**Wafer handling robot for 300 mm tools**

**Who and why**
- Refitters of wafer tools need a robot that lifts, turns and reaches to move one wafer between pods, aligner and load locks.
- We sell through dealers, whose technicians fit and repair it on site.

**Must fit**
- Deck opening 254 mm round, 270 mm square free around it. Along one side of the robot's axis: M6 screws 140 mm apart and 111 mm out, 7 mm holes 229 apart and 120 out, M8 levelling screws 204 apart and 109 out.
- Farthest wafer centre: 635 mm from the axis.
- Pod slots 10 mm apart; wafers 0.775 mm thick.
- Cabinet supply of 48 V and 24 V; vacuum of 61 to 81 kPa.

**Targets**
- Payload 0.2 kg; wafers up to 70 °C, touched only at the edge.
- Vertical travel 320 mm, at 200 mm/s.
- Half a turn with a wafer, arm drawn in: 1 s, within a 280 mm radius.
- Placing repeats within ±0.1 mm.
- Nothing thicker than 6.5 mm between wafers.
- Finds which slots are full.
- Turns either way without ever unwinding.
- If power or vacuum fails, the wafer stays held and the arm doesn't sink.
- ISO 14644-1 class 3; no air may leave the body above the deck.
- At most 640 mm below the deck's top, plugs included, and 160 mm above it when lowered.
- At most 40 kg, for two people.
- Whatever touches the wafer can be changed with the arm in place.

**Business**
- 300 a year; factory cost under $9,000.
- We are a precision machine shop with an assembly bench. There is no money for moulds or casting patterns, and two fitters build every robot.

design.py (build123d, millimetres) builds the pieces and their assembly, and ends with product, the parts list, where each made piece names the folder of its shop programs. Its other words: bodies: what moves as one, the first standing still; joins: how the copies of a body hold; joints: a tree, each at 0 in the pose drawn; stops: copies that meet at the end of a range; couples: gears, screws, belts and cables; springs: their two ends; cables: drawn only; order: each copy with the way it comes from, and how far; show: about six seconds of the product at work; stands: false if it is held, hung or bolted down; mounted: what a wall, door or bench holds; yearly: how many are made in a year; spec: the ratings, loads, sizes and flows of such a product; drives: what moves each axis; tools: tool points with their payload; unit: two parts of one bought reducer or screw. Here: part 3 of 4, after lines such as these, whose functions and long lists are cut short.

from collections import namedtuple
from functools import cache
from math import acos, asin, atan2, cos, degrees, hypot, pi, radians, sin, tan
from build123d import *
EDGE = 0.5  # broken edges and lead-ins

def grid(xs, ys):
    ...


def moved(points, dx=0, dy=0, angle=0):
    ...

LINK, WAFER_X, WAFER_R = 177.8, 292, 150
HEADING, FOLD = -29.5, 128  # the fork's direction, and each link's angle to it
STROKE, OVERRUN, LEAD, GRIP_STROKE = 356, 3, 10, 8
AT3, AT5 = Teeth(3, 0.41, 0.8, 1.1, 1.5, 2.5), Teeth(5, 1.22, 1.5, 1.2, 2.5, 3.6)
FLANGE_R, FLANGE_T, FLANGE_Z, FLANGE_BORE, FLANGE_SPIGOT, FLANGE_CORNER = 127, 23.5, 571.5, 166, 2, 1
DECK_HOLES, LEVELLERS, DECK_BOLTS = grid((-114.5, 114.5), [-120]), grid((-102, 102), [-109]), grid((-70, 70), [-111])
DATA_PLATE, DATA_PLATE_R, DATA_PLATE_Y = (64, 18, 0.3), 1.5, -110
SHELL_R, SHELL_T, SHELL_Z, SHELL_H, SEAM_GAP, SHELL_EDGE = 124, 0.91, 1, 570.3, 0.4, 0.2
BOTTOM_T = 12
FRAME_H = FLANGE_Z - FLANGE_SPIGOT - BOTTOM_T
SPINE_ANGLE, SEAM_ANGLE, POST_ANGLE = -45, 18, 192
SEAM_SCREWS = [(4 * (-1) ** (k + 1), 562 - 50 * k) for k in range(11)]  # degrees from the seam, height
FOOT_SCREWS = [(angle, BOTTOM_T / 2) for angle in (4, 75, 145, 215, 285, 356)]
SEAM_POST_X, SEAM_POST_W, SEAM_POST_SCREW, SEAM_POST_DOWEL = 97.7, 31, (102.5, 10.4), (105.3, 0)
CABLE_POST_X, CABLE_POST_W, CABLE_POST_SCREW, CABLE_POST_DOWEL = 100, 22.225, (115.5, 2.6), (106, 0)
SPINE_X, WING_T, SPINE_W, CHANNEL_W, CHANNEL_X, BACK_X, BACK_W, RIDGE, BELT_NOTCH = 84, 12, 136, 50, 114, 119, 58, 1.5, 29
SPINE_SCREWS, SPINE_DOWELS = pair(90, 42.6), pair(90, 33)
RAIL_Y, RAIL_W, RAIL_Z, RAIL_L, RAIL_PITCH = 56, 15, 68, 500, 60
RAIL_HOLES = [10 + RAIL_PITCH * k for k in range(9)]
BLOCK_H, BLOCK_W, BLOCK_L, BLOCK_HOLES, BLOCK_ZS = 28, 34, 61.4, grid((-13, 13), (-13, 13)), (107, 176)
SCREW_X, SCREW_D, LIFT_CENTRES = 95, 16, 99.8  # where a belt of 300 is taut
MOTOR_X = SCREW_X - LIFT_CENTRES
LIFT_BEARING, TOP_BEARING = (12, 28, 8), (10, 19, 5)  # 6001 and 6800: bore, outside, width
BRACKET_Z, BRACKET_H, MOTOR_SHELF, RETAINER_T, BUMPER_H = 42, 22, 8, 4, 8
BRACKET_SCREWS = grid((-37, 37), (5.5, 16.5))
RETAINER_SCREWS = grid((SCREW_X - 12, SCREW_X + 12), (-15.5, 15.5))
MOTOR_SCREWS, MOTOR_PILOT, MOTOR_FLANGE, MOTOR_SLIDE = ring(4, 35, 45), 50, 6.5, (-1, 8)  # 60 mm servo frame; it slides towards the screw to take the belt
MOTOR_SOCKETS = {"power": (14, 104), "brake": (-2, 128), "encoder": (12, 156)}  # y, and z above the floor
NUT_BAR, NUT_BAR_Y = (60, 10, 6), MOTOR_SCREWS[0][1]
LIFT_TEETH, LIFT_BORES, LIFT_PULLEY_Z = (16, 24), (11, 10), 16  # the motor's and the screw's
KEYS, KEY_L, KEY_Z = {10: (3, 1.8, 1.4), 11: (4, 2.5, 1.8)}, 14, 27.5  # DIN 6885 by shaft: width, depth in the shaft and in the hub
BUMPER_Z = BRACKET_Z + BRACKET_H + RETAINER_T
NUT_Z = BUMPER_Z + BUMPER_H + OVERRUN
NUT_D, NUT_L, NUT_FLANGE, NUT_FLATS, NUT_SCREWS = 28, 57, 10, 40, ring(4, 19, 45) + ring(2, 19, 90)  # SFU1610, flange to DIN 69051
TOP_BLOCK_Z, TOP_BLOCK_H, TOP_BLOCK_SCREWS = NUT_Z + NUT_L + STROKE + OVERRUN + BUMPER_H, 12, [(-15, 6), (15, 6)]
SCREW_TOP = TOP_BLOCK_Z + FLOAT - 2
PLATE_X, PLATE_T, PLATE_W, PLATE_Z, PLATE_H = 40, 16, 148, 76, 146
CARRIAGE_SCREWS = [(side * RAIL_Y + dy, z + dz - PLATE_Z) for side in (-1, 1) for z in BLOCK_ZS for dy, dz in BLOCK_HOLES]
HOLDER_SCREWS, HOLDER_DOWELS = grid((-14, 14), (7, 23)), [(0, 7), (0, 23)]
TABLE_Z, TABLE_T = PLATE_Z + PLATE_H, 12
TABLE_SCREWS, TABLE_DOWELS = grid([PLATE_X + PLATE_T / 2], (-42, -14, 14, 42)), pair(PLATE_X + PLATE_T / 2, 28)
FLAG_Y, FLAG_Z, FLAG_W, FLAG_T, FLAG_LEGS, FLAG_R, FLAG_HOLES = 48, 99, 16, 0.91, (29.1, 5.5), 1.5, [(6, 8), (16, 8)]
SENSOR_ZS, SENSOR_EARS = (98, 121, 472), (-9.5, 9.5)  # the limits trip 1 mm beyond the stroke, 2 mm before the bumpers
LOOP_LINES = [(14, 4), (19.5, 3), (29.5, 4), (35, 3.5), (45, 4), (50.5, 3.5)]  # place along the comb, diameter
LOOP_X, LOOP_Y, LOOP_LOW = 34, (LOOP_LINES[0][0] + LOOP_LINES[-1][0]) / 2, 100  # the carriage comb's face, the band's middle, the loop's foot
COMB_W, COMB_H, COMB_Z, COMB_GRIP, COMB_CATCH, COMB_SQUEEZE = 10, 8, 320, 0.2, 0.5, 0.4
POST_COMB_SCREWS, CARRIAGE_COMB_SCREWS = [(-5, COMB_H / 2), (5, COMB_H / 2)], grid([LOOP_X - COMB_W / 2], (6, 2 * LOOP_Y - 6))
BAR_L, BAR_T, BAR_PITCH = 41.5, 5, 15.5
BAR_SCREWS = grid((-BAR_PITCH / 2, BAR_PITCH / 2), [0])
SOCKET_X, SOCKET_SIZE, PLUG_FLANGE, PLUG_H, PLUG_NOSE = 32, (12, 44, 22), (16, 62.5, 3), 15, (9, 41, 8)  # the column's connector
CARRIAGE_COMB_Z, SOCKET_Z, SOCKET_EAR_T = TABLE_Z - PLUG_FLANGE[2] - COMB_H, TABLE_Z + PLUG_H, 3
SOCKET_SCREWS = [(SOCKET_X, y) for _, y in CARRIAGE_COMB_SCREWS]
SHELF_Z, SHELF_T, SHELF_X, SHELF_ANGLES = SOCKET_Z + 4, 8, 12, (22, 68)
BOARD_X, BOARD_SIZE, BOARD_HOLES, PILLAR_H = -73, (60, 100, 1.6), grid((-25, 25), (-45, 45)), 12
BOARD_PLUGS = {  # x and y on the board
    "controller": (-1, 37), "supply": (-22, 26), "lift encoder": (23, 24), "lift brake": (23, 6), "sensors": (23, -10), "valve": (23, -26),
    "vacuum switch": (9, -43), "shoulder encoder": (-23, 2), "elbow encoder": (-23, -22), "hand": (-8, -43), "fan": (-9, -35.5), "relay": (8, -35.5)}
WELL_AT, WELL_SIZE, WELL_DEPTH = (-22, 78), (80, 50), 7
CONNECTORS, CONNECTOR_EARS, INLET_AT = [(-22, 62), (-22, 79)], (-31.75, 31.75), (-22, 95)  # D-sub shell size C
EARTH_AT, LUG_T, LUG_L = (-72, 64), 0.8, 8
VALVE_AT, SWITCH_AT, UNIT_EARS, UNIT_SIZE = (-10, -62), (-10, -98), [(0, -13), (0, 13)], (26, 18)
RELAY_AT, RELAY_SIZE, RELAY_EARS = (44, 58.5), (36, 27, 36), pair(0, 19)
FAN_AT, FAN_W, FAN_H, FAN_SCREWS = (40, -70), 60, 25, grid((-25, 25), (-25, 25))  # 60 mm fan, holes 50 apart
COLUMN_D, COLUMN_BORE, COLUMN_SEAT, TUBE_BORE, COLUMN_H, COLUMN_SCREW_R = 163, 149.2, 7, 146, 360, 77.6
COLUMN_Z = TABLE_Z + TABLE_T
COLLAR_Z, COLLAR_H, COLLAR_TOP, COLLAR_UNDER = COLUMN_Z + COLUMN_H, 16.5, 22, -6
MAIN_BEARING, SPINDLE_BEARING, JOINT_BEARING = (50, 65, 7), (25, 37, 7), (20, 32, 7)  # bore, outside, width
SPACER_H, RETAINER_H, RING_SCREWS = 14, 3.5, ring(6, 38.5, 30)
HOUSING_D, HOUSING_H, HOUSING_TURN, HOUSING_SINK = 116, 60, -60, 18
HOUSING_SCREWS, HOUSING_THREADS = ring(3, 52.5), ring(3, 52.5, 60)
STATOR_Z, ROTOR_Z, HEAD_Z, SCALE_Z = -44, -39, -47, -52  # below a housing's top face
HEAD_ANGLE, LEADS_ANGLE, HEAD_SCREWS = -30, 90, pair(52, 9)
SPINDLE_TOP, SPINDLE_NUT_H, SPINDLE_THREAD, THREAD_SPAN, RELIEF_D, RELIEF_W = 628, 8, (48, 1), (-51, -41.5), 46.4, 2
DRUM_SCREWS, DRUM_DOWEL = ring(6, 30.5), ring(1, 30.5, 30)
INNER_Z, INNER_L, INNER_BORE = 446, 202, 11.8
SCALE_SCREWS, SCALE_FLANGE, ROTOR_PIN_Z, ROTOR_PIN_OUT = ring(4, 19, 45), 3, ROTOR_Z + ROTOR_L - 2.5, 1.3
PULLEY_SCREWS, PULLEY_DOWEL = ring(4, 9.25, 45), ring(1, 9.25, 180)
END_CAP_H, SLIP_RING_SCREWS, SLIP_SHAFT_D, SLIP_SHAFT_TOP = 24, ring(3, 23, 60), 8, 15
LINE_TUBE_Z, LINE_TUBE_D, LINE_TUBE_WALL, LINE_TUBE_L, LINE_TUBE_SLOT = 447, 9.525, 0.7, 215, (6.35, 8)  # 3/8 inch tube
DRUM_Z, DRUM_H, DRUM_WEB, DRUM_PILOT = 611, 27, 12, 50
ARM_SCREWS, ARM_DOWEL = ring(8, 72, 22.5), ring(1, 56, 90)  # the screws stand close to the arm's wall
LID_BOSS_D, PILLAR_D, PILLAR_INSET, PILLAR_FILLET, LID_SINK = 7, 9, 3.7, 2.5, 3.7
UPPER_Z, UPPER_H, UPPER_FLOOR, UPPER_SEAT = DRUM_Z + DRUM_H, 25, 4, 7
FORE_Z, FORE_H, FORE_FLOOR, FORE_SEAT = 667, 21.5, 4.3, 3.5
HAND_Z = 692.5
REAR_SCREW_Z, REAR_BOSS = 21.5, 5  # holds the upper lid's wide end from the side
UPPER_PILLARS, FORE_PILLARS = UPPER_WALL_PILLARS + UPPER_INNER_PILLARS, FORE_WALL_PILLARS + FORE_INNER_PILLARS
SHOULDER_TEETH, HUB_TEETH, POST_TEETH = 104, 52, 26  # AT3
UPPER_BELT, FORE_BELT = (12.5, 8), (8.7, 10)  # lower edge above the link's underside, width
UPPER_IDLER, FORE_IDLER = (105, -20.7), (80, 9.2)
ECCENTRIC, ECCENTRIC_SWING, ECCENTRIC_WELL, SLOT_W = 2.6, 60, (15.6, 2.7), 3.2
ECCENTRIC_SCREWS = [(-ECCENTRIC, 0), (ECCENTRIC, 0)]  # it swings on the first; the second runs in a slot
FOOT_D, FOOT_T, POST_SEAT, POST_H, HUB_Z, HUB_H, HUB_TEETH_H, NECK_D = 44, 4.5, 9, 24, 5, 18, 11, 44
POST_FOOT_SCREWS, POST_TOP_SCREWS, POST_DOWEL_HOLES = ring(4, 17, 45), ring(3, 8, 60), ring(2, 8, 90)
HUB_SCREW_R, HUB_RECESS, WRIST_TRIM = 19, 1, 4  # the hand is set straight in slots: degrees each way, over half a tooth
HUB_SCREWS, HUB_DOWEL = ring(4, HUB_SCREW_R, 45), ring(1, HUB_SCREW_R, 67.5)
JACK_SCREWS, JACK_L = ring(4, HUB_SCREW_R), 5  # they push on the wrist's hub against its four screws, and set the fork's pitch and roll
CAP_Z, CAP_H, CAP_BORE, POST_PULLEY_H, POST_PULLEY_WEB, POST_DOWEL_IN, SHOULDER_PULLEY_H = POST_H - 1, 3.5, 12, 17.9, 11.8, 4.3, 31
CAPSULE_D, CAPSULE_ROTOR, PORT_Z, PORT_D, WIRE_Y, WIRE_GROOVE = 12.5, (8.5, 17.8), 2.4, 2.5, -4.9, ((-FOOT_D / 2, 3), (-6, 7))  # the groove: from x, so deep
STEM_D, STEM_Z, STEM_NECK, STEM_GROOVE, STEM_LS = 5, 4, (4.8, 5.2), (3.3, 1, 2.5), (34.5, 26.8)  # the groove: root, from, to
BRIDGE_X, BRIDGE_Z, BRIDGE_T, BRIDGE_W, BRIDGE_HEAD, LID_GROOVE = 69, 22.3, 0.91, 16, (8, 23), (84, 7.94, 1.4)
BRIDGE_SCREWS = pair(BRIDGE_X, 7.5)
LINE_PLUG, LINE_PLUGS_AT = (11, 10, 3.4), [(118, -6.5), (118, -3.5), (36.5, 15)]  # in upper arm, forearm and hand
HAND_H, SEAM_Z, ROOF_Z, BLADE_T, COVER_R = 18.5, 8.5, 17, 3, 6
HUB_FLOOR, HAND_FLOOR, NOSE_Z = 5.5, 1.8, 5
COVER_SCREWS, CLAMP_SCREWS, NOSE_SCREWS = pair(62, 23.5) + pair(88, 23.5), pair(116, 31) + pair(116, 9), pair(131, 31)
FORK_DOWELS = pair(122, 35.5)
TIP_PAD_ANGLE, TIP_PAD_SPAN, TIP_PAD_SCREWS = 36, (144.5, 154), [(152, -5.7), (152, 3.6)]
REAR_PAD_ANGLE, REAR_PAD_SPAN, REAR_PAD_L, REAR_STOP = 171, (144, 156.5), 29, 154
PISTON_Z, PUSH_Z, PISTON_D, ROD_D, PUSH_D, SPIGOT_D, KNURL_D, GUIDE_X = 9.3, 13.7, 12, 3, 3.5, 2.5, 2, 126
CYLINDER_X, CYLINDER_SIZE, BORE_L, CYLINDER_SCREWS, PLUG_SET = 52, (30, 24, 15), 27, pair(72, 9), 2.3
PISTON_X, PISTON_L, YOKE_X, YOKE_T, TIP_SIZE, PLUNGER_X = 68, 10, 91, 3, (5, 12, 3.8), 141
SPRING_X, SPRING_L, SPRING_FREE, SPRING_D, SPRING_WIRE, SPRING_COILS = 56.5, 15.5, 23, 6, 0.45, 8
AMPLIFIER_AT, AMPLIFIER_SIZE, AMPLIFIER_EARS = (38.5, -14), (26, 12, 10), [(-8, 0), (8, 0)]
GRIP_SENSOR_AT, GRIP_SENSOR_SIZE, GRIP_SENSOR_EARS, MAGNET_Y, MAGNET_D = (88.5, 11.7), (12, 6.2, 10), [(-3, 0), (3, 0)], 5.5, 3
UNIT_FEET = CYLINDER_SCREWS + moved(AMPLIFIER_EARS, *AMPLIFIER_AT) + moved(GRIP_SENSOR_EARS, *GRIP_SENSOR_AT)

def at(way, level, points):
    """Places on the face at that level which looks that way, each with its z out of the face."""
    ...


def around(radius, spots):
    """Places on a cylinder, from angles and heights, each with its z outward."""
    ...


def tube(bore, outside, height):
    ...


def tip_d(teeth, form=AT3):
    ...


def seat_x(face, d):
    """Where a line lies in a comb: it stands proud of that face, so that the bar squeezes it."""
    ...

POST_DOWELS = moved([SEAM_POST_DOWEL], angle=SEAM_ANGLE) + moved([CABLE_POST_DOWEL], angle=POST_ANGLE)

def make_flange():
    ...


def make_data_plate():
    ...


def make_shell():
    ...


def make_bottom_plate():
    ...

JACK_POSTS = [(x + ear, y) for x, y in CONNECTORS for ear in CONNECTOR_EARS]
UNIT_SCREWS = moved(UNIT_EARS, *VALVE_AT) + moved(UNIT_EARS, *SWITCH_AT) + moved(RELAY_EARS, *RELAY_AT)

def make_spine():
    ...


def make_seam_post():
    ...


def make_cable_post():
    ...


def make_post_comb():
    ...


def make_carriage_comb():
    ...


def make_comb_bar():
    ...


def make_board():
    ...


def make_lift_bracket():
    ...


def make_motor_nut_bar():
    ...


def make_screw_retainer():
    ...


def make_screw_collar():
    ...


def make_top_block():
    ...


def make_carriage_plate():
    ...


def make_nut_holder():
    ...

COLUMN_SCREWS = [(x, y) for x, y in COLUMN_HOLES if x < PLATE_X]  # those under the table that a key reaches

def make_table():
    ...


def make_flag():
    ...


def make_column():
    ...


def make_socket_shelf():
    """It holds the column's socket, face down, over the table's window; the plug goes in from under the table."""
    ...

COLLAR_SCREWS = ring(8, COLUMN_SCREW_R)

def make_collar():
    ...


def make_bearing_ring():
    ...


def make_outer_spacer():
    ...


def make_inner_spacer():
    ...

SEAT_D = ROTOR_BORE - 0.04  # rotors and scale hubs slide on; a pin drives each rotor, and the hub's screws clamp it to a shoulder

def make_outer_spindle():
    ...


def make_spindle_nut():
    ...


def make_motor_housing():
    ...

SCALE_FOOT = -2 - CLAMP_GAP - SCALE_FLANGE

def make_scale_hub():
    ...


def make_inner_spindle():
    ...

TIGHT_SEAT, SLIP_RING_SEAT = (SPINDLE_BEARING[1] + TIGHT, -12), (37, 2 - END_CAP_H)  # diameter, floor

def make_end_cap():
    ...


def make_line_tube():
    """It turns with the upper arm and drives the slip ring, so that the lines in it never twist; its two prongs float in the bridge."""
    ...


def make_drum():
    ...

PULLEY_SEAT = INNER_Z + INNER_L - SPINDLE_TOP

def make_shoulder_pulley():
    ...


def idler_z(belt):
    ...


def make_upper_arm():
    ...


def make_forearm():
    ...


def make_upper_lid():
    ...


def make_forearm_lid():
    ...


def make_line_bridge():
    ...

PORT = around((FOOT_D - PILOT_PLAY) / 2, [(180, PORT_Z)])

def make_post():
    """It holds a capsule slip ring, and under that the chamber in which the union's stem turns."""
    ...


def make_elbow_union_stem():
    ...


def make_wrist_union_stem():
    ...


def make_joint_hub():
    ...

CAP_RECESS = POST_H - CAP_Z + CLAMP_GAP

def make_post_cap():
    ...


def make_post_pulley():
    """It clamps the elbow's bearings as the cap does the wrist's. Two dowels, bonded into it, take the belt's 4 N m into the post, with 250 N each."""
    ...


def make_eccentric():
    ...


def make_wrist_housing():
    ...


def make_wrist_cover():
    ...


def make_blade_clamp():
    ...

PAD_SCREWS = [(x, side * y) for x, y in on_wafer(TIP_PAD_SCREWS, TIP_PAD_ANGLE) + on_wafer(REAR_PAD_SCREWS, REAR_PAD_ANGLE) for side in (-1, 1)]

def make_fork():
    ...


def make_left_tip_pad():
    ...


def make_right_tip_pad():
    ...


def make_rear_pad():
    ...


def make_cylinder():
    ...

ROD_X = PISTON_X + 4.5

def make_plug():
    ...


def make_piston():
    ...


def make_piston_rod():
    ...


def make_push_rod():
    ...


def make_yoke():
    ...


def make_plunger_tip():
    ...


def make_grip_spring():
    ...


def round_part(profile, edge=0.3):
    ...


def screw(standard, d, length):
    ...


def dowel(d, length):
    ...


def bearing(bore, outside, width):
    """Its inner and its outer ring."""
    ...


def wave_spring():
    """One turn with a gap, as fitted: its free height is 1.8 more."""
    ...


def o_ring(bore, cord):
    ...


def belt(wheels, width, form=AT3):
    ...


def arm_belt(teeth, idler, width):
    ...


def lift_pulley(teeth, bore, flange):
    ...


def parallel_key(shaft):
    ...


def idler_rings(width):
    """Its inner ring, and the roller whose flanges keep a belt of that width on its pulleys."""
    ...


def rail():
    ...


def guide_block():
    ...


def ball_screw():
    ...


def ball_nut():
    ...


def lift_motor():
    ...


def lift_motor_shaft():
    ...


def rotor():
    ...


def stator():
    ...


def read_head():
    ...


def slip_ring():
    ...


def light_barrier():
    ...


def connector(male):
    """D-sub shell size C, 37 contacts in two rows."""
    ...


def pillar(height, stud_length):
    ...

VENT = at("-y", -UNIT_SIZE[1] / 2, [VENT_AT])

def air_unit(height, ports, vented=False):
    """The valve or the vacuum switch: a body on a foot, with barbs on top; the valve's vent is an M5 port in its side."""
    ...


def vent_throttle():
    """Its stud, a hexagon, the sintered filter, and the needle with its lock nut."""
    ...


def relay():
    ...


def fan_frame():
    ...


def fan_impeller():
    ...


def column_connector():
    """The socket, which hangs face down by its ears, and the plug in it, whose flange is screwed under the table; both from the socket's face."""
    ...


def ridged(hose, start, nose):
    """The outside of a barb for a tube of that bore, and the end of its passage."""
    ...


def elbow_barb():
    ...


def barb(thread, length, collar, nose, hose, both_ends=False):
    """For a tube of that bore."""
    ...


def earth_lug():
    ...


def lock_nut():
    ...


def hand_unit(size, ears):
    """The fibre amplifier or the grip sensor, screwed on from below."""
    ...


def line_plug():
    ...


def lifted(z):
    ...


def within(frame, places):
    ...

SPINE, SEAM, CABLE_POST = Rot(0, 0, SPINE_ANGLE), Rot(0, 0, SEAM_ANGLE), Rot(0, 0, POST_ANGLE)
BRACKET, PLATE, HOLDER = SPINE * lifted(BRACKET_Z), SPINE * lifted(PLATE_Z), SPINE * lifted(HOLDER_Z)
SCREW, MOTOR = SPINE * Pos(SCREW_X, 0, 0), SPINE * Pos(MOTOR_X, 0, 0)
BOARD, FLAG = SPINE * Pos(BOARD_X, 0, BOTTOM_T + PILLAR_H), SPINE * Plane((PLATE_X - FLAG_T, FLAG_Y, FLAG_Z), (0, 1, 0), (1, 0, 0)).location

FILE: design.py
FLANGE_TOP, FRAME_TOP = FLANGE_Z + FLANGE_T, BOTTOM_T + FRAME_H
DRIVE = Rot(0, 0, HEADING - FOLD)
HOUSINGS = [DRIVE * lifted(COLLAR_Z + COLLAR_UNDER - k * HOUSING_H) * Rot(0, 0, k * HOUSING_TURN) for k in range(2)]
END = HOUSINGS[1] * lifted(-HOUSING_H)
SLIP_RING = END * lifted(-END_CAP_H)
INNER = Pos(0, 0, INNER_Z) * Rot(0, 0, HEADING - FOLD + HOUSING_TURN)
PULLEY = INNER * lifted(SPINDLE_TOP - INNER_Z)
MAIN_BEARING_ZS = COLLAR_Z + COLLAR_UNDER, COLLAR_Z + COLLAR_TOP - MAIN_BEARING[2]
UPPER = DRIVE * lifted(UPPER_Z)
FORE = DRIVE * Pos(LINK, 0, FORE_Z) * Rot(0, 0, 2 * FOLD)
HAND = FORE * Pos(LINK, 0, HAND_Z - FORE_Z) * Rot(0, 0, -FOLD)
POSTS = [UPPER * Pos(LINK, 0, UPPER_SEAT), FORE * Pos(LINK, 0, FORE_SEAT)]
HUBS = [frame * lifted(HUB_RECESS - HUB_H) for frame in (FORE, HAND)]
IDLERS = [UPPER * Pos(*UPPER_IDLER, idler_z(UPPER_BELT)), FORE * Pos(*FORE_IDLER, idler_z(FORE_BELT))]
JOINT_BEARINGS = [post * lifted(POST_SEAT + k * JOINT_BEARING[2]) for post in POSTS for k in range(2)]
UNIONS = [frame * lifted(post.position.Z - frame.position.Z) for frame, post in zip((FORE, HAND), POSTS)]  # at a post's foot, turning with the next link
LINE_PLUGS = [frame * Pos(*spot, floor) for frame, spot, floor in zip((UPPER, FORE, HAND), LINE_PLUGS_AT, (UPPER_FLOOR, FORE_FLOOR, HAND_FLOOR))]
COMB_BARS = [CABLE_POST * Plane((x, LOOP_Y, z + COMB_H / 2), (0, 1, 0), (1, 0, 0)).location for x, z in ((CABLE_POST_X, COMB_Z), (LOOP_X, CARRIAGE_COMB_Z))]
FAN, SOCKET = SPINE * Pos(*FAN_AT, BOTTOM_T), CABLE_POST * Pos(SOCKET_X, LOOP_Y, SOCKET_Z)
VALVE, SHELF = SPINE * Pos(*VALVE_AT, BOTTOM_T), CABLE_POST * lifted(SHELF_Z)
BLADE = HAND * lifted(SEAM_Z)
PADS = BLADE * Pos(WAFER_X, 0, BLADE_T)


def forward(x, z=PISTON_Z):
    """A place in the hand with its z along the fork."""
    return HAND * Pos(x, 0, z) * Rot(0, 90, 0)


def frame_screws(way, spine_level, post_level):
    return within(SPINE, at(way, spine_level, SPINE_SCREWS)), within(SEAM, at(way, post_level, [SEAM_POST_SCREW])) + within(CABLE_POST, at(way, post_level, [CABLE_POST_SCREW]))


TOP_SCREWS, BOTTOM_SCREWS = frame_screws("+z", FLANGE_TOP - 5.3, FLANGE_TOP - 8), frame_screws("-z", 5.5, 5.5)
FRAME_DOWELS = moved(SPINE_DOWELS, angle=SPINE_ANGLE) + POST_DOWELS
CAP, BUTTON, FLAT, SET, PIN = "ISO4762", "ISO7380", "ISO10642", "ISO4026", "ISO2338"

# name: standard, diameter, length, and the places on each body; those that turn or shake, and both lock nuts, get a medium threadlocker
FASTENERS = {
    "Flange spine screw": (CAP, 5, 30, {"frame": TOP_SCREWS[0]}),
    "Flange post screw": (CAP, 4, 25, {"frame": TOP_SCREWS[1]}),
    "Bottom spine screw": (CAP, 5, 16, {"frame": BOTTOM_SCREWS[0]}),
    "Bottom post screw": (CAP, 4, 16, {"frame": BOTTOM_SCREWS[1]}),
    "Top dowel": (PIN, 5, 16, {"frame": at("+z", FRAME_TOP - 8, FRAME_DOWELS)}),
    "Bottom dowel": (PIN, 5, 16, {"frame": at("-z", BOTTOM_T + 8, FRAME_DOWELS)}),
    "Levelling screw": (SET, 8, 20, {"frame": at("+z", FLANGE_TOP, LEVELLERS)}),
    "Shell screw": (BUTTON, 2.5, 6, {"frame": within(SEAM, around(SHELL_R, SEAM_SCREWS + FOOT_SCREWS))}),
    "Rail screw": (CAP, 4, 20, {"frame": within(SPINE, at("-x", SPINE_X - RAIL_W + 5.3, grid((-RAIL_Y, RAIL_Y), [RAIL_Z + z for z in RAIL_HOLES])))}),
    "Bracket screw": (CAP, 5, 20, {"frame": within(BRACKET, at("+x", SPINE_X + WING_T, BRACKET_SCREWS))}),
    "Retainer screw": (FLAT, 3, 10, {"frame": within(BRACKET, at("+z", BRACKET_H + RETAINER_T, RETAINER_SCREWS))}),
    "Top block screw": (FLAT, 4, 12, {"frame": within(SPINE * lifted(TOP_BLOCK_Z), at("+x", BACK_X, TOP_BLOCK_SCREWS))}),
    "Motor screw": (CAP, 4, 20, {"frame": within(MOTOR, at("+z", BRACKET_Z + MOTOR_SHELF + MOTOR_FLANGE, MOTOR_SCREWS))}),
    "Lift set screw": (SET, 3, 6, {"lift screw": within(SCREW, at("-x", -10.5, [(0, LIFT_PULLEY_Z + 16)])), "lift rotor": within(MOTOR, at("-x", -10.5, [(0, LIFT_PULLEY_Z + 16)]))}),
    "Sensor screw": (BUTTON, 3, 8, {"frame": within(SEAM, at("-x", SEAM_POST_X - 2.5, grid(SENSOR_EARS, SENSOR_ZS)))}),
    "Post comb screw": (CAP, 3, 16, {"frame": within(CABLE_POST * lifted(COMB_Z), at("-x", CABLE_POST_X - COMB_W, POST_COMB_SCREWS))}),
    "Board screw": (CAP, 3, 6, {"frame": within(BOARD, at("+z", BOARD_SIZE[2], BOARD_HOLES))}),
    "Valve screw": (CAP, 3, 8, {"frame": within(SPINE, at("+z", BOTTOM_T + 3, UNIT_SCREWS))}),
    "Fan screw": (CAP, 4, 35, {"frame": within(FAN, at("+z", FAN_H, FAN_SCREWS))}),
    "Comb bar screw": (CAP, 3, 12, {body: within(bar, at("+z", BAR_T, BAR_SCREWS)) for body, bar in zip(("frame", "carriage"), COMB_BARS)}),
    "Earth screw": (CAP, 4, 6, {"frame": within(SPINE, at("+z", BOTTOM_T + LUG_T, [EARTH_AT]))}),
    "Block screw": (CAP, 4, 16, {"carriage": within(PLATE, at("-x", PLATE_X + 4.5, CARRIAGE_SCREWS))}),
    "Holder screw": (CAP, 5, 20, {"carriage": within(HOLDER, at("-x", PLATE_X + 5.5, HOLDER_SCREWS))}),
    "Holder dowel": (PIN, 5, 16, {"carriage": within(HOLDER, at("-x", PLATE_X + PLATE_T + 8, HOLDER_DOWELS))}),
    "Nut screw": (CAP, 5, 20, {"carriage": within(SCREW, at("-z", NUT_Z, NUT_SCREWS))}),
    "Table screw": (CAP, 5, 16, {"carriage": within(SPINE, at("+z", COLUMN_Z - 5.5, TABLE_SCREWS))}),
    "Table dowel": (PIN, 5, 16, {"carriage": within(SPINE, at("+z", TABLE_Z - 8, TABLE_DOWELS))}),
    "Flag screw": (BUTTON, 3, 6, {"carriage": within(FLAG, at("-z", 0, FLAG_HOLES))}),
    "Carriage comb screw": (CAP, 3, 20, {"carriage": within(CABLE_POST, at("-z", CARRIAGE_COMB_Z, CARRIAGE_COMB_SCREWS))}),
    "Column screw": (CAP, 3, 20, {"carriage": within(SPINE, at("-z", TABLE_Z, COLUMN_SCREWS))}),
    "Shelf screw": (FLAT, 3, 16, {"carriage": within(SHELF, around(COLUMN_D / 2, [(angle, SHELF_T / 2) for angle in SHELF_ANGLES]))}),
    "Socket screw": (CAP, 3, 10, {"carriage": within(SHELF, at("+z", SHELF_T + SOCKET_EAR_T, SOCKET_SCREWS))}),
    "Collar screw": (CAP, 3, 20, {"carriage": within(DRIVE, at("+z", COLLAR_Z + COLLAR_H - 4, COLLAR_SCREWS))}),

    "Bearing ring screw": (FLAT, 3, 10, {"carriage": within(DRIVE, at("+z", COLLAR_Z + COLLAR_TOP + RETAINER_H, RING_SCREWS))}),
    "Housing screw": (CAP, 4, 50, {"carriage": [place for housing in HOUSINGS for place in within(housing, at("-z", HOUSING_SINK - HOUSING_H, HOUSING_SCREWS))]}),
    "Read head screw": (CAP, 2.5, 8, {"carriage": [place for housing in HOUSINGS for place in within(housing * Rot(0, 0, HEAD_ANGLE), at("-z", HEAD_Z - 3, HEAD_SCREWS))]}),
    "End cap screw": (CAP, 4, 16, {"carriage": within(END, at("-z", -9, HOUSING_THREADS))}),
    "Slip ring screw": (CAP, 3, 10, {"carriage": within(SLIP_RING, at("-z", -3, SLIP_RING_SCREWS))}),
    "Rotor pin": (PIN, 3, 6, {body: within(housing, around(SEAT_D / 2 + ROTOR_PIN_OUT - 6, [(0, ROTOR_PIN_Z)])) for body, housing in zip(("upper arm", "inner spindle"), HOUSINGS)}),
    "Scale hub screw": (CAP, 2.5, 10, {body: within(housing, at("-z", SCALE_Z + SCALE_FOOT, SCALE_SCREWS)) for body, housing in zip(("upper arm", "inner spindle"), HOUSINGS)}),
    "Pulley screw": (CAP, 3, 10, {"inner spindle": within(PULLEY, at("+z", PULLEY_SEAT + 5, PULLEY_SCREWS))}),
    "Pulley dowel": (PIN, 3, 10, {"inner spindle": within(INNER, at("+z", INNER_L - 5, PULLEY_DOWEL))}),
    "Drum screw": (CAP, 4, 12, {"upper arm": within(DRIVE, at("+z", UPPER_Z - 4.5, DRUM_SCREWS))}),
    "Drum dowel": (PIN, 3, 10, {"upper arm": within(DRIVE, at("+z", SPINDLE_TOP - 6, DRUM_DOWEL) + at("+z", UPPER_Z - 6, ARM_DOWEL))}),
    "Arm screw": (CAP, 4, 12, {"upper arm": within(UPPER, at("+z", UPPER_FLOOR, ARM_SCREWS))}),
    "Bridge screw": (BUTTON, 2.5, 6, {"upper arm": within(UPPER, at("+z", BRIDGE_Z + BRIDGE_T, BRIDGE_SCREWS))}),
    "Upper lid screw": (CAP, 3, 20, {"upper arm": within(UPPER, at("-z", LID_SINK, UPPER_PILLARS))}),
    "Rear lid screw": (FLAT, 2, 10, {"upper arm": within(UPPER, around(COLUMN_D / 2, [(180, REAR_SCREW_Z)]))}),
    "Forearm lid screw": (CAP, 3, 16, {"forearm": within(FORE, at("-z", LID_SINK, FORE_PILLARS))}),
    "Elbow post screw": (FLAT, 3, 10, {"upper arm": within(POSTS[0], at("-z", -UPPER_SEAT, POST_FOOT_SCREWS))}),
    "Wrist post screw": (FLAT, 3, 8, {"forearm": within(POSTS[1], at("-z", -FORE_SEAT, POST_FOOT_SCREWS))}),
    "Post pulley screw": (CAP, 2, 16, {"upper arm": within(POSTS[0], at("+z", CAP_Z + POST_PULLEY_WEB, POST_TOP_SCREWS))}),
    "Post pulley dowel": (PIN, 2, 8, {"upper arm": within(POSTS[0], at("-z", CAP_Z + CAP_RECESS + POST_DOWEL_IN, POST_DOWEL_HOLES))}),
    "Post cap screw": (CAP, 2, 6, {"forearm": within(POSTS[1], at("+z", CAP_Z + CAP_H, POST_TOP_SCREWS))}),
    "Hub screw": (CAP, 3, 10, {"forearm": within(FORE, at("+z", FORE_FLOOR, HUB_SCREWS)), "hand": within(HAND, at("+z", HUB_FLOOR, HUB_SCREWS))}),
    "Jack screw": (SET, 4, JACK_L, {"hand": within(HAND, at("+z", HUB_RECESS + JACK_L, JACK_SCREWS))}),
    "Hub dowel": (PIN, 3, 8, {"forearm": within(HUBS[0], at("+z", HUB_H - 5, HUB_DOWEL))}),
    "Eccentric screw": (CAP, 2.5, 16, {"upper arm": within(UPPER, at("-z", ECCENTRIC_WELL[1], moved(ECCENTRIC_SCREWS, *UPPER_IDLER)))}),
    "Wrist eccentric screw": (CAP, 2.5, 12, {"forearm": within(FORE, at("-z", ECCENTRIC_WELL[1], moved(ECCENTRIC_SCREWS, *FORE_IDLER)))}),
    "Cover screw": (CAP, 2.5, 10, {"hand": within(HAND, at("-z", 3, COVER_SCREWS))}),
    "Clamp screw": (CAP, 2.5, 12, {"hand": within(HAND, at("-z", 3, CLAMP_SCREWS))}),
    "Nose screw": (BUTTON, 2.5, 10, {"hand": within(HAND, at("-z", NOSE_Z, NOSE_SCREWS))}),
    "Fork dowel": (PIN, 2.5, 10, {"hand": within(HAND, at("-z", SEAM_Z + BLADE_T + 4, FORK_DOWELS))}),
    "Cylinder screw": (FLAT, 2, 6, {"hand": within(HAND, at("-z", 0, UNIT_FEET))}),
    "Plug set screw": (SET, 2.5, 6, {"hand": within(HAND, at("+y", 11.3, [(CYLINDER_X + PLUG_SET, PISTON_Z)]))}),
    "Pad screw": (FLAT, 1.6, 4, {"hand": within(BLADE, at("-z", 0, PAD_SCREWS))}),
}


def places_of(name):
    return [place for places in FASTENERS[name][3].values() for place in places]


def fitted(name):
    standard, d, length, _ = FASTENERS[name]
    return [place * (dowel(d, length) if standard == PIN else screw(standard, d, length)) for place in places_of(name)]


if __name__ == "__main__":
    housing, scale_hub = make_motor_housing(), make_scale_hub()
    ring_scale, bumper, (socket, column_plug) = round_part(tube(48, 76, 1.5), 0), round_part(tube(17, 25, BUMPER_H), EDGE), column_connector()
    capsule, capsule_rotor = round_part(tube(CAPSULE_ROTOR[0] + 0.1, CAPSULE_D, POST_H - POST_SEAT), 0.2), round_part(tube(STEM_D + 0.04, *CAPSULE_ROTOR), 0.2)
    post_barb = round_part([(1.2, -4.5), (PORT_D, -4.5, 0.2), (PORT_D, 0), *ridged(2, 0, 5)], 0)
    lift_bearings, main_bearings = [SCREW * lifted(BRACKET_Z + BRACKET_H - LIFT_BEARING[2] * k) for k in (2, 1)], [lifted(z) for z in MAIN_BEARING_ZS]
    spindle_bearings = [lifted(SPINDLE_TOP - SPINDLE_BEARING[2]), lifted(END.position.Z + TIGHT_SEAT[1])]
    assembly = Compound(children=[
        lifted(FLANGE_Z) * make_flange(),  # Flange-1
        Pos(0, DATA_PLATE_Y, FLANGE_TOP) * make_data_plate(),  # Data plate-1
        SEAM * lifted(SHELL_Z) * make_shell(),  # Shell-1
        lifted(0) * make_bottom_plate(),  # Bottom plate-1
        SPINE * lifted(BOTTOM_T) * make_spine(),  # Spine-1
        SEAM * lifted(BOTTOM_T) * make_seam_post(),  # Seam post-1
        CABLE_POST * lifted(BOTTOM_T) * make_cable_post(),  # Cable post-1
        CABLE_POST * lifted(COMB_Z) * make_post_comb(),  # Post comb-1
        *[place * make_comb_bar() for place in COMB_BARS],  # Comb bar
        BOARD * make_board(),  # Interconnect board-1
        *[BOARD * Pos(x, y, -PILLAR_H) * pillar(PILLAR_H, 6) for x, y in BOARD_HOLES],  # Board pillar
        SPINE * Pos(*CONNECTORS[0], WELL_DEPTH) * connector(True),  # Power connector-1
        SPINE * Pos(*CONNECTORS[1], WELL_DEPTH) * connector(False),  # Signal connector-1
        *[SPINE * place * pillar(5, 5) for place in at("-z", WELL_DEPTH - 1, JACK_POSTS)],  # Jack post
        SPINE * Pos(*INLET_AT, BOTTOM_T) * barb(5, BOTTOM_T - WELL_DEPTH, 3, 6, 2.5, both_ends=True),  # Vacuum inlet-1
        SPINE * Pos(*EARTH_AT, BOTTOM_T) * earth_lug(),  # Earth lug-1
        VALVE * air_unit(42, (-7, 7), vented=True),  # Vacuum valve-1
        VALVE * VENT[0] * vent_throttle(),  # Vent throttle-1
        SPINE * Pos(*SWITCH_AT, BOTTOM_T) * air_unit(24, (-7, 7)),  # Vacuum switch-1
        SPINE * Pos(*RELAY_AT, BOTTOM_T) * relay(),  # Braking relay-1
        FAN * fan_frame(),  # Exhaust fan-1
        FAN * fan_impeller(),  # Fan impeller-1
        *[SEAM * Pos(SEAM_POST_X, 0, z) * light_barrier() for z in SENSOR_ZS],  # Lift sensor
        *[SPINE * Pos(SPINE_X, y, RAIL_Z) * rail() for y in (-RAIL_Y, RAIL_Y)],  # Rail
        *[SPINE * Pos(SPINE_X, y, z) * guide_block() for y, z in grid((-RAIL_Y, RAIL_Y), BLOCK_ZS)],  # Guide block
        BRACKET * make_lift_bracket(),  # Lift bracket-1
        BRACKET * lifted(BRACKET_H) * make_screw_retainer(),  # Screw retainer-1
        *[place * bearing(*LIFT_BEARING)[0] for place in lift_bearings],  # Lift bearing inner
        *[place * bearing(*LIFT_BEARING)[1] for place in lift_bearings],  # Lift bearing outer
        SCREW * ball_screw(),  # Ball screw-1
        SCREW * lifted(NUT_Z) * ball_nut(),  # Ball nut-1
        SCREW * lifted(BRACKET_Z) * make_screw_collar(),  # Screw collar-1
        SCREW * lifted(BRACKET_Z - 6) * lock_nut(),  # Lock nut-1
        *[SCREW * lifted(z) * bumper for z in (BUMPER_Z, TOP_BLOCK_Z - BUMPER_H)],  # Bumper
        SPINE * lifted(TOP_BLOCK_Z) * make_top_block(),  # Top block-1
        SCREW * lifted(SCREW_TOP + 2) * bearing(*TOP_BEARING)[0],  # Top bearing inner-1
        SCREW * lifted(SCREW_TOP + 2) * bearing(*TOP_BEARING)[1],  # Top bearing outer-1
        MOTOR * lifted(BRACKET_Z + MOTOR_SHELF) * lift_motor(),  # Lift motor-1
        MOTOR * lifted(BRACKET_Z + MOTOR_SHELF) * lift_motor_shaft(),  # Lift motor shaft-1
        *[MOTOR * Pos(0, y, BRACKET_Z - NUT_BAR[2]) * make_motor_nut_bar() for y in (-NUT_BAR_Y, NUT_BAR_Y)],  # Motor nut bar
        MOTOR * lifted(KEY_Z) * parallel_key(LIFT_BORES[0]),  # Motor key-1
        SCREW * lifted(KEY_Z) * parallel_key(LIFT_BORES[1]),  # Screw key-1
        MOTOR * lifted(LIFT_PULLEY_Z) * lift_pulley(LIFT_TEETH[0], LIFT_BORES[0], 2),  # Motor pulley-1
        SCREW * lifted(LIFT_PULLEY_Z) * lift_pulley(LIFT_TEETH[1], LIFT_BORES[1], 0),  # Screw pulley-1
        SPINE * lifted(LIFT_PULLEY_Z + 1.5) * belt([(x, 0, tip_d(teeth, AT5) / 2) for x, teeth in zip((MOTOR_X, SCREW_X), LIFT_TEETH)], 10, AT5),  # Lift belt-1
        PLATE * make_carriage_plate(),  # Carriage plate-1
        HOLDER * make_nut_holder(),  # Nut holder-1
        FLAG * make_flag(),  # Flag-1
        SPINE * lifted(TABLE_Z) * make_table(),  # Table-1
        SHELF * make_socket_shelf(),  # Socket shelf-1
        SOCKET * socket,  # Column socket-1
        SOCKET * column_plug,  # Column plug-1
        CABLE_POST * lifted(CARRIAGE_COMB_Z) * make_carriage_comb(),  # Carriage comb-1
        SPINE * lifted(COLUMN_Z) * make_column(),  # Column-1
        DRIVE * lifted(COLLAR_Z) * make_collar(),  # Column collar-1
        *[place * bearing(*MAIN_BEARING)[0] for place in main_bearings],  # Main bearing inner
        *[place * bearing(*MAIN_BEARING)[1] for place in main_bearings],  # Main bearing outer
        main_bearings[0] * lifted(MAIN_BEARING[2]) * make_inner_spacer(),  # Inner spacer-1
        main_bearings[0] * lifted(MAIN_BEARING[2]) * make_outer_spacer(),  # Outer spacer-1
        DRIVE * lifted(COLLAR_Z + COLLAR_TOP) * make_bearing_ring(),  # Bearing ring-1
        DRIVE * lifted(SPINDLE_TOP) * make_outer_spindle(),  # Outer spindle-1
        main_bearings[0] * lifted(-SPINDLE_NUT_H) * make_spindle_nut(),  # Spindle nut-1
        *[place * housing for place in HOUSINGS],  # Motor housing
        *[place * lifted(STATOR_Z) * stator() for place in HOUSINGS],  # Stator
        *[place * lifted(ROTOR_Z) * rotor() for place in HOUSINGS],  # Rotor
        *[place * lifted(SCALE_Z) * scale_hub for place in HOUSINGS],  # Scale hub
        *[place * lifted(SCALE_Z - 1.5) * ring_scale for place in HOUSINGS],  # Ring scale
        *[place * Rot(0, 0, HEAD_ANGLE) * lifted(HEAD_Z) * read_head() for place in HOUSINGS],  # Read head
        INNER * make_inner_spindle(),  # Inner spindle-1
        *[place * bearing(*SPINDLE_BEARING)[0] for place in spindle_bearings],  # Spindle bearing inner
        *[place * bearing(*SPINDLE_BEARING)[1] for place in spindle_bearings],  # Spindle bearing outer
        DRIVE * lifted(SPINDLE_TOP) * wave_spring(),  # Wave spring-1
        END * make_end_cap(),  # End cap-1
        SLIP_RING * slip_ring(),  # Slip ring-1
        SLIP_RING * round_part([(0, -29.9), (16, -29.9), (16, -5.1), (SLIP_SHAFT_D, -5.1), (SLIP_SHAFT_D, SLIP_SHAFT_TOP), (0, SLIP_SHAFT_TOP)]),  # Slip ring rotor-1
        DRIVE * lifted(LINE_TUBE_Z) * make_line_tube(),  # Line tube-1
        DRIVE * lifted(DRUM_Z) * make_drum(),  # Drum-1
        PULLEY * make_shoulder_pulley(),  # Shoulder pulley-1
        UPPER * make_upper_arm(),  # Upper arm-1
        UPPER * lifted(UPPER_H) * make_upper_lid(),  # Upper arm lid-1
        UPPER * lifted(BRIDGE_Z) * make_line_bridge(),  # Line bridge-1
        *[place * line_plug() for place in LINE_PLUGS],  # Line plug
        UPPER * lifted(UPPER_BELT[0]) * arm_belt(SHOULDER_TEETH, UPPER_IDLER, UPPER_BELT[1]),  # Elbow belt-1
        FORE * make_forearm(),  # Forearm-1
        FORE * lifted(FORE_H) * make_forearm_lid(),  # Forearm lid-1
        FORE * lifted(FORE_BELT[0]) * arm_belt(POST_TEETH, FORE_IDLER, FORE_BELT[1]),  # Wrist belt-1
        *[place * make_post() for place in POSTS],  # Post
        *[place * PORT[0] * post_barb for place in POSTS],  # Post barb
        *[place * lifted(POST_SEAT) * capsule for place in POSTS],  # Joint slip ring
        *[place * lifted(STEM_Z + STEM_NECK[1]) * capsule_rotor for place in UNIONS],  # Joint slip ring rotor
        UNIONS[0] * lifted(STEM_Z) * make_elbow_union_stem(),  # Elbow union stem-1
        UNIONS[1] * lifted(STEM_Z) * make_wrist_union_stem(),  # Wrist union stem-1
        *[place * lifted(STEM_Z + sum(STEM_GROOVE[1:]) / 2) * o_ring(3.2, 1) for place in UNIONS],  # Union seal
        *[place * lifted(STEM_Z + length) * elbow_barb() for place, length in zip(UNIONS, STEM_LS)],  # Union barb
        *[place * bearing(*JOINT_BEARING)[0] for place in JOINT_BEARINGS],  # Joint bearing inner
        *[place * bearing(*JOINT_BEARING)[1] for place in JOINT_BEARINGS],  # Joint bearing outer
        *[place * make_joint_hub() for place in HUBS],  # Joint hub
        POSTS[0] * lifted(CAP_Z) * make_post_pulley(),  # Post pulley-1
        POSTS[1] * lifted(CAP_Z) * make_post_cap(),  # Post cap-1
        *[place * make_eccentric() for place in IDLERS],  # Eccentric
        IDLERS[0] * idler_rings(UPPER_BELT[1])[0],  # Elbow idler inner-1
        IDLERS[0] * idler_rings(UPPER_BELT[1])[1],  # Elbow idler roller-1
        IDLERS[1] * idler_rings(FORE_BELT[1])[0],  # Wrist idler inner-1
        IDLERS[1] * idler_rings(FORE_BELT[1])[1],  # Wrist idler roller-1
        HAND * make_wrist_housing(),  # Wrist housing-1
        BLADE * make_wrist_cover(),  # Wrist cover-1
        BLADE * make_blade_clamp(),  # Blade clamp-1
        BLADE * make_fork(),  # Fork-1
        PADS * Rot(0, 0, TIP_PAD_ANGLE) * make_left_tip_pad(),  # Left tip pad-1
        PADS * Rot(0, 0, -TIP_PAD_ANGLE) * make_right_tip_pad(),  # Right tip pad-1
        *[PADS * Rot(0, 0, side * REAR_PAD_ANGLE) * make_rear_pad() for side in (-1, 1)],  # Rear pad
        HAND * Pos(*AMPLIFIER_AT, HAND_FLOOR) * hand_unit(AMPLIFIER_SIZE, AMPLIFIER_EARS),  # Fibre amplifier-1
        HAND * Pos(*GRIP_SENSOR_AT, HAND_FLOOR) * hand_unit(GRIP_SENSOR_SIZE, GRIP_SENSOR_EARS),  # Grip sensor-1
        HAND * Pos(CYLINDER_X, 0, PISTON_Z) * make_cylinder(),  # Cylinder-1
        forward(CYLINDER_X - 2) * make_plug(),  # Cylinder plug-1
        forward(CYLINDER_X - 2) * Rot(180, 0, 0) * barb(3, 3, 2, 5, 2),  # Hose barb-1
        forward(CYLINDER_X + 5.35) * o_ring(10, 1),  # Plug seal-1
        forward(PISTON_X - GRIP_STROKE - 0.5) * o_ring(8, 1),  # Rear cushion-1
        forward(PISTON_X + PISTON_L + 0.5) * o_ring(3, 1),  # Front cushion-1
        forward(SPRING_X) * make_grip_spring(),  # Grip spring-1
        forward(PISTON_X) * make_piston(),  # Piston-1
        forward(ROD_X) * make_piston_rod(),  # Piston rod-1
        forward(YOKE_X) * make_yoke(),  # Yoke-1
        forward(YOKE_X) * Pos(0, MAGNET_Y) * round_part(tube(0, MAGNET_D, YOKE_T), 0.15),  # Grip magnet-1
        forward(YOKE_X, PUSH_Z) * make_push_rod(),  # Push rod-1
        HAND * Pos(PLUNGER_X, 0, PUSH_Z) * make_plunger_tip(),  # Plunger tip-1
        *fitted("Flange spine screw"),  # Flange spine screw
        *fitted("Flange post screw"),  # Flange post screw
        *fitted("Bottom spine screw"),  # Bottom spine screw
        *fitted("Bottom post screw"),  # Bottom post screw
        *fitted("Top dowel"),  # Top dowel
        *fitted("Bottom dowel"),  # Bottom dowel
        *fitted("Levelling screw"),  # Levelling screw
        *fitted("Shell screw"),  # Shell screw
        *fitted("Rail screw"),  # Rail screw
        *fitted("Bracket screw"),  # Bracket screw
        *fitted("Retainer screw"),  # Retainer screw
        *fitted("Top block screw"),  # Top block screw
        *fitted("Motor screw"),  # Motor screw
        *fitted("Lift set screw"),  # Lift set screw
        *fitted("Sensor screw"),  # Sensor screw
        *fitted("Post comb screw"),  # Post comb screw
        *fitted("Board screw"),  # Board screw
        *fitted("Valve screw"),  # Valve screw
        *fitted("Fan screw"),  # Fan screw
        *fitted("Comb bar screw"),  # Comb bar screw
        *fitted("Earth screw"),  # Earth screw
        *fitted("Block screw"),  # Block screw
        *fitted("Holder screw"),  # Holder screw
        *fitted("Holder dowel"),  # Holder dowel
        *fitted("Nut screw"),  # Nut screw
        *fitted("Table screw"),  # Table screw
        *fitted("Table dowel"),  # Table dowel
        *fitted("Flag screw"),  # Flag screw
        *fitted("Carriage comb screw"),  # Carriage comb screw
        *fitted("Column screw"),  # Column screw
        *fitted("Shelf screw"),  # Shelf screw
        *fitted("Socket screw"),  # Socket screw
        *fitted("Collar screw"),  # Collar screw
        *fitted("Bearing ring screw"),  # Bearing ring screw
        *fitted("Housing screw"),  # Housing screw
        *fitted("Read head screw"),  # Read head screw
        *fitted("End cap screw"),  # End cap screw
        *fitted("Slip ring screw"),  # Slip ring screw
        *fitted("Rotor pin"),  # Rotor pin
        *fitted("Scale hub screw"),  # Scale hub screw
        *fitted("Pulley screw"),  # Pulley screw
        *fitted("Pulley dowel"),  # Pulley dowel
        *fitted("Drum screw"),  # Drum screw
        *fitted("Drum dowel"),  # Drum dowel
        *fitted("Arm screw"),  # Arm screw
        *fitted("Bridge screw"),  # Bridge screw
        *fitted("Upper lid screw"),  # Upper lid screw
        *fitted("Rear lid screw"),  # Rear lid screw
        *fitted("Forearm lid screw"),  # Forearm lid screw
        *fitted("Elbow post screw"),  # Elbow post screw
        *fitted("Wrist post screw"),  # Wrist post screw
        *fitted("Post pulley screw"),  # Post pulley screw
        *fitted("Post pulley dowel"),  # Post pulley dowel
        *fitted("Post cap screw"),  # Post cap screw
        *fitted("Hub screw"),  # Hub screw
        *fitted("Jack screw"),  # Jack screw
        *fitted("Hub dowel"),  # Hub dowel
        *fitted("Eccentric screw"),  # Eccentric screw
        *fitted("Wrist eccentric screw"),  # Wrist eccentric screw
        *fitted("Cover screw"),  # Cover screw
        *fitted("Clamp screw"),  # Clamp screw
        *fitted("Nose screw"),  # Nose screw
        *fitted("Fork dowel"),  # Fork dowel
        *fitted("Cylinder screw"),  # Cylinder screw
        *fitted("Plug set screw"),  # Plug set screw
        *fitted("Pad screw"),  # Pad screw
    ])

# ---------------------------------------------------------------- product


def point(frame, x=0, y=0, z=0):
    return [round(v, 3) for v in (frame * Pos(x, y, z)).position]


def way(frame, x=0, y=0, z=0):
    return [round(v, 5) for v in (frame * Pos(x, y, z)).position - frame.position]


def each(name, *numbers):
    return [f"{name}-{n}" for n in numbers or range(1, len(places_of(name)) + 1)]


def one(*names):
    return [f"{name}-1" for name in names]


def rings(name, *numbers):
    return each(f"{name} inner", *numbers) + each(f"{name} outer", *numbers)


def fasteners_on(body):
    return [copy for name, (*_, spots) in FASTENERS.items() for copy, on in zip(each(name), [b for b in spots for _ in spots[b]]) if on == body]


ABOVE, BELOW = [0, 0, 1], [0, 0, -1]
INWARD, AHEAD, BEHIND = way(SPINE, -1), way(HAND, 1), way(HAND, -1)


def put(copies, source=ABOVE, travel=40):
    return {"put": [copies] if isinstance(copies, str) else copies, "from": source, "travel": travel}


def driven(name, *numbers):
    """The steps that put these fasteners in, each along its own axis."""
    places, steps = places_of(name), {}
    for n in numbers or range(1, len(places) + 1):
        steps.setdefault(tuple(way(places[n - 1], z=1)), []).append(f"{name}-{n}")
    return [put(copies, list(axis), FASTENERS[name][2] + 6) for axis, copies in steps.items()]


def group(name, first, *steps):
    return {"group": name, "steps": [{"put": [first] if isinstance(first, str) else first}, *[s for step in steps for s in (step if isinstance(step, list) else [step])]]}


def wound(copy):
    # With the motor slid toward the screw, the endless belt goes round the motor's flanged pulley and then onto the screw's plain one
    return {"put": [copy], "in_place": "wound"}


def joint_unit(name, n, clamp, lift, screws):
    """The barb is tightened in its stem on the bench. The bearings are pressed into the hub, which slides onto its post; the piece that clamps them is hooked over the barb.
    The belt is laid round the hub, and goes into the link with it."""
    title, over_barb = name.capitalize(), {"put": [clamp], "path": [[0, 0, lift], way(UNIONS[n - 1], 1.7), [0, 0, 30]]}
    return [group(f"{name} hub", f"Joint hub-{n}", put(rings("Joint bearing", 2 * n - 1)), put(rings("Joint bearing", 2 * n)), driven("Hub dowel") if n == 1 else []),
            group(f"{name} union", f"{title} union stem-1", put(f"Union barb-{n}"), put([f"Joint slip ring-{n}", f"Joint slip ring rotor-{n}"], BELOW), put(f"Union seal-{n}", BELOW)),
            group(name, f"Post-{n}", put(f"Post barb-{n}", way(POSTS[n - 1], -1)), put(f"@{name} union"), put(f"@{name} hub"), over_barb, driven(screws), put(f"{title} belt-1"))]


def tensioned(name, n, side, screws):
    """The roller is pushed onto the belt's back from that side, and set by its eccentric."""
    roller = {"put": one(f"{name} idler inner", f"{name} idler roller"), "path": [way(IDLERS[n - 1], y=1.6 * side), [0, 0, 30]]}
    return [roller, put(f"Eccentric-{n}"), *driven(screws)]


def motor_stage(n):
    """The rotor onto its pin, a housing with its stator over it, then the scale's hub, which clamps the rotor, and the read head."""
    head = HOUSINGS[n - 1] * Rot(0, 0, HEAD_ANGLE)
    return [put(f"Rotor-{n}", BELOW, 80), put(f"@housing {n}", BELOW, 110), *driven("Housing screw", *range(3 * n - 2, 3 * n + 1)), put(f"@scale {n}", BELOW, 50),
            *driven("Scale hub screw", *range(4 * n - 3, 4 * n + 1)), put(f"Read head-{n}", way(head, 1), 30), *driven("Read head screw", 2 * n - 1, 2 * n)]


def under_table(copy, rise):
    """In under the table from the open side, and up."""
    return {"put": [copy], "path": [[0, 0, -rise], way(SPINE, -200)]}


ORDER = [
    group("ball screw", one("Ball screw", "Ball nut"), put("Nut holder-1", ABOVE, 420), driven("Nut screw"), driven("Holder dowel"), put("Bumper-2"), put(rings("Top bearing", 1))),
    group("screw unit", "Lift bracket-1", put(rings("Lift bearing", 1)), put(rings("Lift bearing", 2)), put("Screw retainer-1"), driven("Retainer screw"), put("Bumper-1"), put("@ball screw", ABOVE, 70),
          put("Screw collar-1", BELOW), put("Lock nut-1", BELOW), put("Screw key-1", way(SPINE, 1), 10), put("Screw pulley-1", BELOW), driven("Lift set screw", 1), put("Top block-1")),
    group("lift", "Spine-1", driven("Top dowel", 1, 2), driven("Bottom dowel", 1, 2), put(each("Rail", 1, 2), INWARD), driven("Rail screw"), put(each("Guide block", 1, 3), ABOVE, 500),
          put(each("Guide block", 2, 4), ABOVE, 430), put("@screw unit", INWARD, 80), driven("Bracket screw"), driven("Top block screw"), put("Carriage plate-1", INWARD), driven("Block screw"),
          driven("Holder screw"), put("Flag-1", INWARD), driven("Flag screw"), put(one("Lift motor", "Lift motor shaft"), ABOVE, 60), put(each("Motor nut bar", 1, 2), BELOW, 20),
          driven("Motor screw"), put("Motor key-1", way(SPINE, 1), 10), put("Motor pulley-1", BELOW), driven("Lift set screw", 2), wound("Lift belt-1"),
          driven("Table dowel"), put("Table-1"), driven("Table screw")),
    group("seam post", "Seam post-1", driven("Top dowel", 3), driven("Bottom dowel", 3), put(each("Lift sensor", 1, 2, 3), way(SEAM, -1)), driven("Sensor screw")),
    group("cable post", "Cable post-1", driven("Top dowel", 4), driven("Bottom dowel", 4), put("Post comb-1", way(CABLE_POST, -1)), driven("Post comb screw")),

    group("body", "Bottom plate-1", put(one("Power connector", "Signal connector"), BELOW), put(each("Jack post", 1, 2, 3, 4), BELOW), put("Vacuum inlet-1"), put(one("Vacuum valve", "Vacuum switch", "Braking relay")),
          driven("Valve screw"), put("Vent throttle-1", way(VALVE, y=-1), 10), put(one("Exhaust fan", "Fan impeller")), driven("Fan screw"), put("Earth lug-1"), driven("Earth screw"),
          put(each("Board pillar", 1, 2, 3, 4)), put("Interconnect board-1"), driven("Board screw"), put("@lift"), driven("Bottom spine screw"),
          put("@seam post", ABOVE, 600), put("@cable post"), driven("Bottom post screw"), put("Flange-1"), driven("Flange spine screw"), driven("Flange post screw"), driven("Levelling screw"), put("Data plate-1")),
    *[group(f"housing {n}", f"Motor housing-{n}", put(f"Stator-{n}", ABOVE, 60)) for n in (1, 2)],
    *[group(f"scale {n}", f"Scale hub-{n}", put(f"Ring scale-{n}", BELOW)) for n in (1, 2)],
    group("outer spindle", "Outer spindle-1", driven("Drum dowel", 1)),
    group("drum", "Drum-1", driven("Drum dowel", 2)),
    group("inner spindle", "Inner spindle-1", driven("Rotor pin", 2), driven("Pulley dowel")),
    group("slip ring", one("Slip ring", "Slip ring rotor"), put("Line tube-1")),
    group("end cap", "End cap-1", put(rings("Spindle bearing", 2))),
    group("socket", "Socket shelf-1", put("Column socket-1"), driven("Socket screw")),
    group("post pulley", "Post pulley-1", driven("Post pulley dowel")),
    *joint_unit("elbow", 1, "@post pulley", 3.6, "Post pulley screw"),
    *joint_unit("wrist", 2, "Post cap-1", 1.2, "Post cap screw"),
    group("piston", "Piston-1", put("Piston rod-1", AHEAD), put("Front cushion-1", AHEAD)),
    group("plug", "Cylinder plug-1", put("Plug seal-1", AHEAD), put("Rear cushion-1", AHEAD), put("Hose barb-1", BEHIND)),
    group("push rod", "Push rod-1", put("Yoke-1", BEHIND), put("Grip magnet-1", BEHIND), put("Plunger tip-1", AHEAD)),
    group("actuator", "Cylinder-1", put("@piston", BEHIND, 50), put("Grip spring-1", BEHIND), put("@plug", BEHIND), driven("Plug set screw"), put("@push rod", AHEAD)),
    group("fork", "Fork-1", put(one("Left tip pad", "Right tip pad") + each("Rear pad", 1, 2)), driven("Pad screw")),
    group("clamp", "Blade clamp-1", driven("Fork dowel")),
    group("hand", "Wrist housing-1", put("@actuator"), put(one("Fibre amplifier", "Grip sensor") + ["Line plug-3"]), driven("Cylinder screw"), put("@fork", AHEAD, 60), put("@clamp"), driven("Clamp screw"),
          driven("Nose screw")),
    group("forearm", "Forearm-1", put("Line plug-2"), put("@wrist"), driven("Wrist post screw")),
    group("arm", "Column collar-1", put(rings("Main bearing", 1)), put(one("Inner spacer", "Outer spacer")), put(rings("Main bearing", 2)), put("Bearing ring-1"), driven("Bearing ring screw"),
          put("@outer spindle", ABOVE, 110), put("Spindle nut-1", BELOW, 70), driven("Rotor pin", 1), motor_stage(1), put("@inner spindle", BELOW, 210), put(rings("Spindle bearing", 1)), motor_stage(2),
          put("@end cap", BELOW), driven("End cap screw"), put("@slip ring", BELOW, 230), driven("Slip ring screw"),
          put("Column-1", BELOW, 220), driven("Collar screw"), put("@socket", BELOW, 30), driven("Shelf screw"), put("Wave spring-1"), put("@drum"), driven("Drum screw"),
          put("Upper arm-1"), driven("Arm screw"), put("Shoulder pulley-1"), driven("Pulley screw"), put("Line plug-1"), put("@elbow"), driven("Elbow post screw"),
          put("Line bridge-1"), driven("Bridge screw"), tensioned("Elbow", 1, -1, "Eccentric screw"), put("Upper arm lid-1"), driven("Upper lid screw"), driven("Rear lid screw"),
          put("@forearm"), driven("Hub screw", 1, 2, 3, 4), tensioned("Wrist", 2, 1, "Wrist eccentric screw"), put("Forearm lid-1"), driven("Forearm lid screw"),
          put("@hand"), driven("Hub screw", 5, 6, 7, 8), driven("Jack screw"), put("Wrist cover-1"), driven("Cover screw")),
    group("robot", "@body", put("@arm", ABOVE, 380), [under_table(copy, 32) for copy in each("Column screw")], under_table("Column plug-1", 28), under_table("Carriage comb-1", 10),
          driven("Carriage comb screw"), put(each("Comb bar", 1, 2), way(CABLE_POST, 1), 10), driven("Comb bar screw"), put("Shell-1", BELOW, 580), driven("Shell screw")),
    {"put": ["@robot"]},
]


def spots(body, frame, *points):
    return [(body, (frame * Pos(*p[:3])).position, *p[3:]) for p in points]


def route(d, finish, path):
    """A cable along straight runs, its corners rounded to their own radius or to three diameters."""
    runs = [(b[1] - a[1]).normalized() for a, b in zip(path, path[1:])]
    through = [(*path[0][:2], runs[0])]
    for (body, corner, *radius), before, after in zip(path[1:], runs, runs[1:]):
        reach = (radius or [3 * d])[0] * tan(radians(before.get_angle(after)) / 2)
        through += [(body, corner - before * reach, before), (body, corner + after * reach, after)] if reach > 0.05 else [(body, corner, after)]
    through.append((*path[-1][:2], runs[-1]))
    through = [spot for k, spot in enumerate(through) if k == 0 or (spot[1] - through[k - 1][1]).length > 0.5]
    return {"d": d, "finish": finish, "through": [[body, [round(v, 2) for v in spot], [round(v, 4) for v in heading]] for body, spot, heading in through]}


def plug(name, height, along=0):
    """Up from a socket of the board."""
    x, y = BOARD_PLUGS[name]
    return spots("frame", BOARD, (x, y + along, BOARD_SIZE[2] + 6), (x, y + along, height - BOTTOM_T - PILLAR_H))


def inlet(n, along, height):
    """Up from a connector in the bottom plate."""
    x, y = CONNECTORS[n]
    return spots("frame", SPINE, (x + along, y, WELL_DEPTH + 12), (x + along, y, height))


def looped(n, finish, source, end):
    """Up beside the cable post, over its comb and down through the rolling loop to the plug under the table; and from the column's socket on upward."""
    (y, d), x = LOOP_LINES[n], CABLE_POST_X - COMB_W / 2
    outer, inner, top = seat_x(CABLE_POST_X, d), seat_x(LOOP_X, d), COMB_Z + COMB_H + 2 + y
    bend, socket_top = (outer - inner) / 2, SOCKET_Z + SOCKET_SIZE[2]
    fixed = spots("frame", CABLE_POST, (x, -y, source[-1][1].Z), (x, -y, top, y), (outer, y, top, y), (outer, y, COMB_Z - 4))
    moving = spots("carriage", CABLE_POST, (outer, y, LOOP_LOW, bend), (inner, y, LOOP_LOW, bend), (inner, y, TABLE_Z - PLUG_FLANGE[2]))
    return [route(d, finish, source + fixed + moving), route(d, finish, spots("carriage", CABLE_POST, (inner, y, socket_top), (inner, y, socket_top + 17 + 11 * n)) + end)]


def to_motor(n, angle, start, z):
    """Up inside the column and in through a notch of that housing."""
    outside, foot = max(HOUSING_D / 2 + 9, start + 13), 350 - HOUSINGS[n].position.Z
    return spots("carriage", HOUSINGS[n] * Rot(0, 0, angle), (outside, 0, foot), (outside, 0, z), (start, 0, z))


def to_stator(n):
    return to_motor(n, LEADS_ANGLE, 36, STATOR_Z - 11.5)[:-1] + spots("carriage", HOUSINGS[n] * Rot(0, 0, LEADS_ANGLE), (41.5, 0, STATOR_Z - 11.5, 10), (41.5, 0, STATOR_Z))


def to_slip_ring(y):
    """In a bow, which lets the socket come out of the column's foot."""
    z = SLIP_RING.position.Z - 52
    return spots("carriage", CABLE_POST, (-38, y, z - 88), (-38, y, z - 52), (4, y, z - 36), (4, y, z))


def to_lift_motor(socket, via):
    return spots("frame", MOTOR, via, (-55, *MOTOR_SOCKETS[socket]), (-35, *MOTOR_SOCKETS[socket]))


def from_sensor(k):
    x, z, side, level, pin = SEAM_POST_X - 1.2, SENSOR_ZS[k], 21 + 3 * k, 70 + 3 * k, -2.5 * k
    across = spots("frame", SPINE, (0, 50, level), (-38, 44, level), (-38, BOARD_PLUGS["sensors"][1] + pin, level))
    return spots("frame", SEAM, (x, 12.5, z), (x, side, z), (x, side, level)) + across + plug("sensors", level, pin)[::-1]
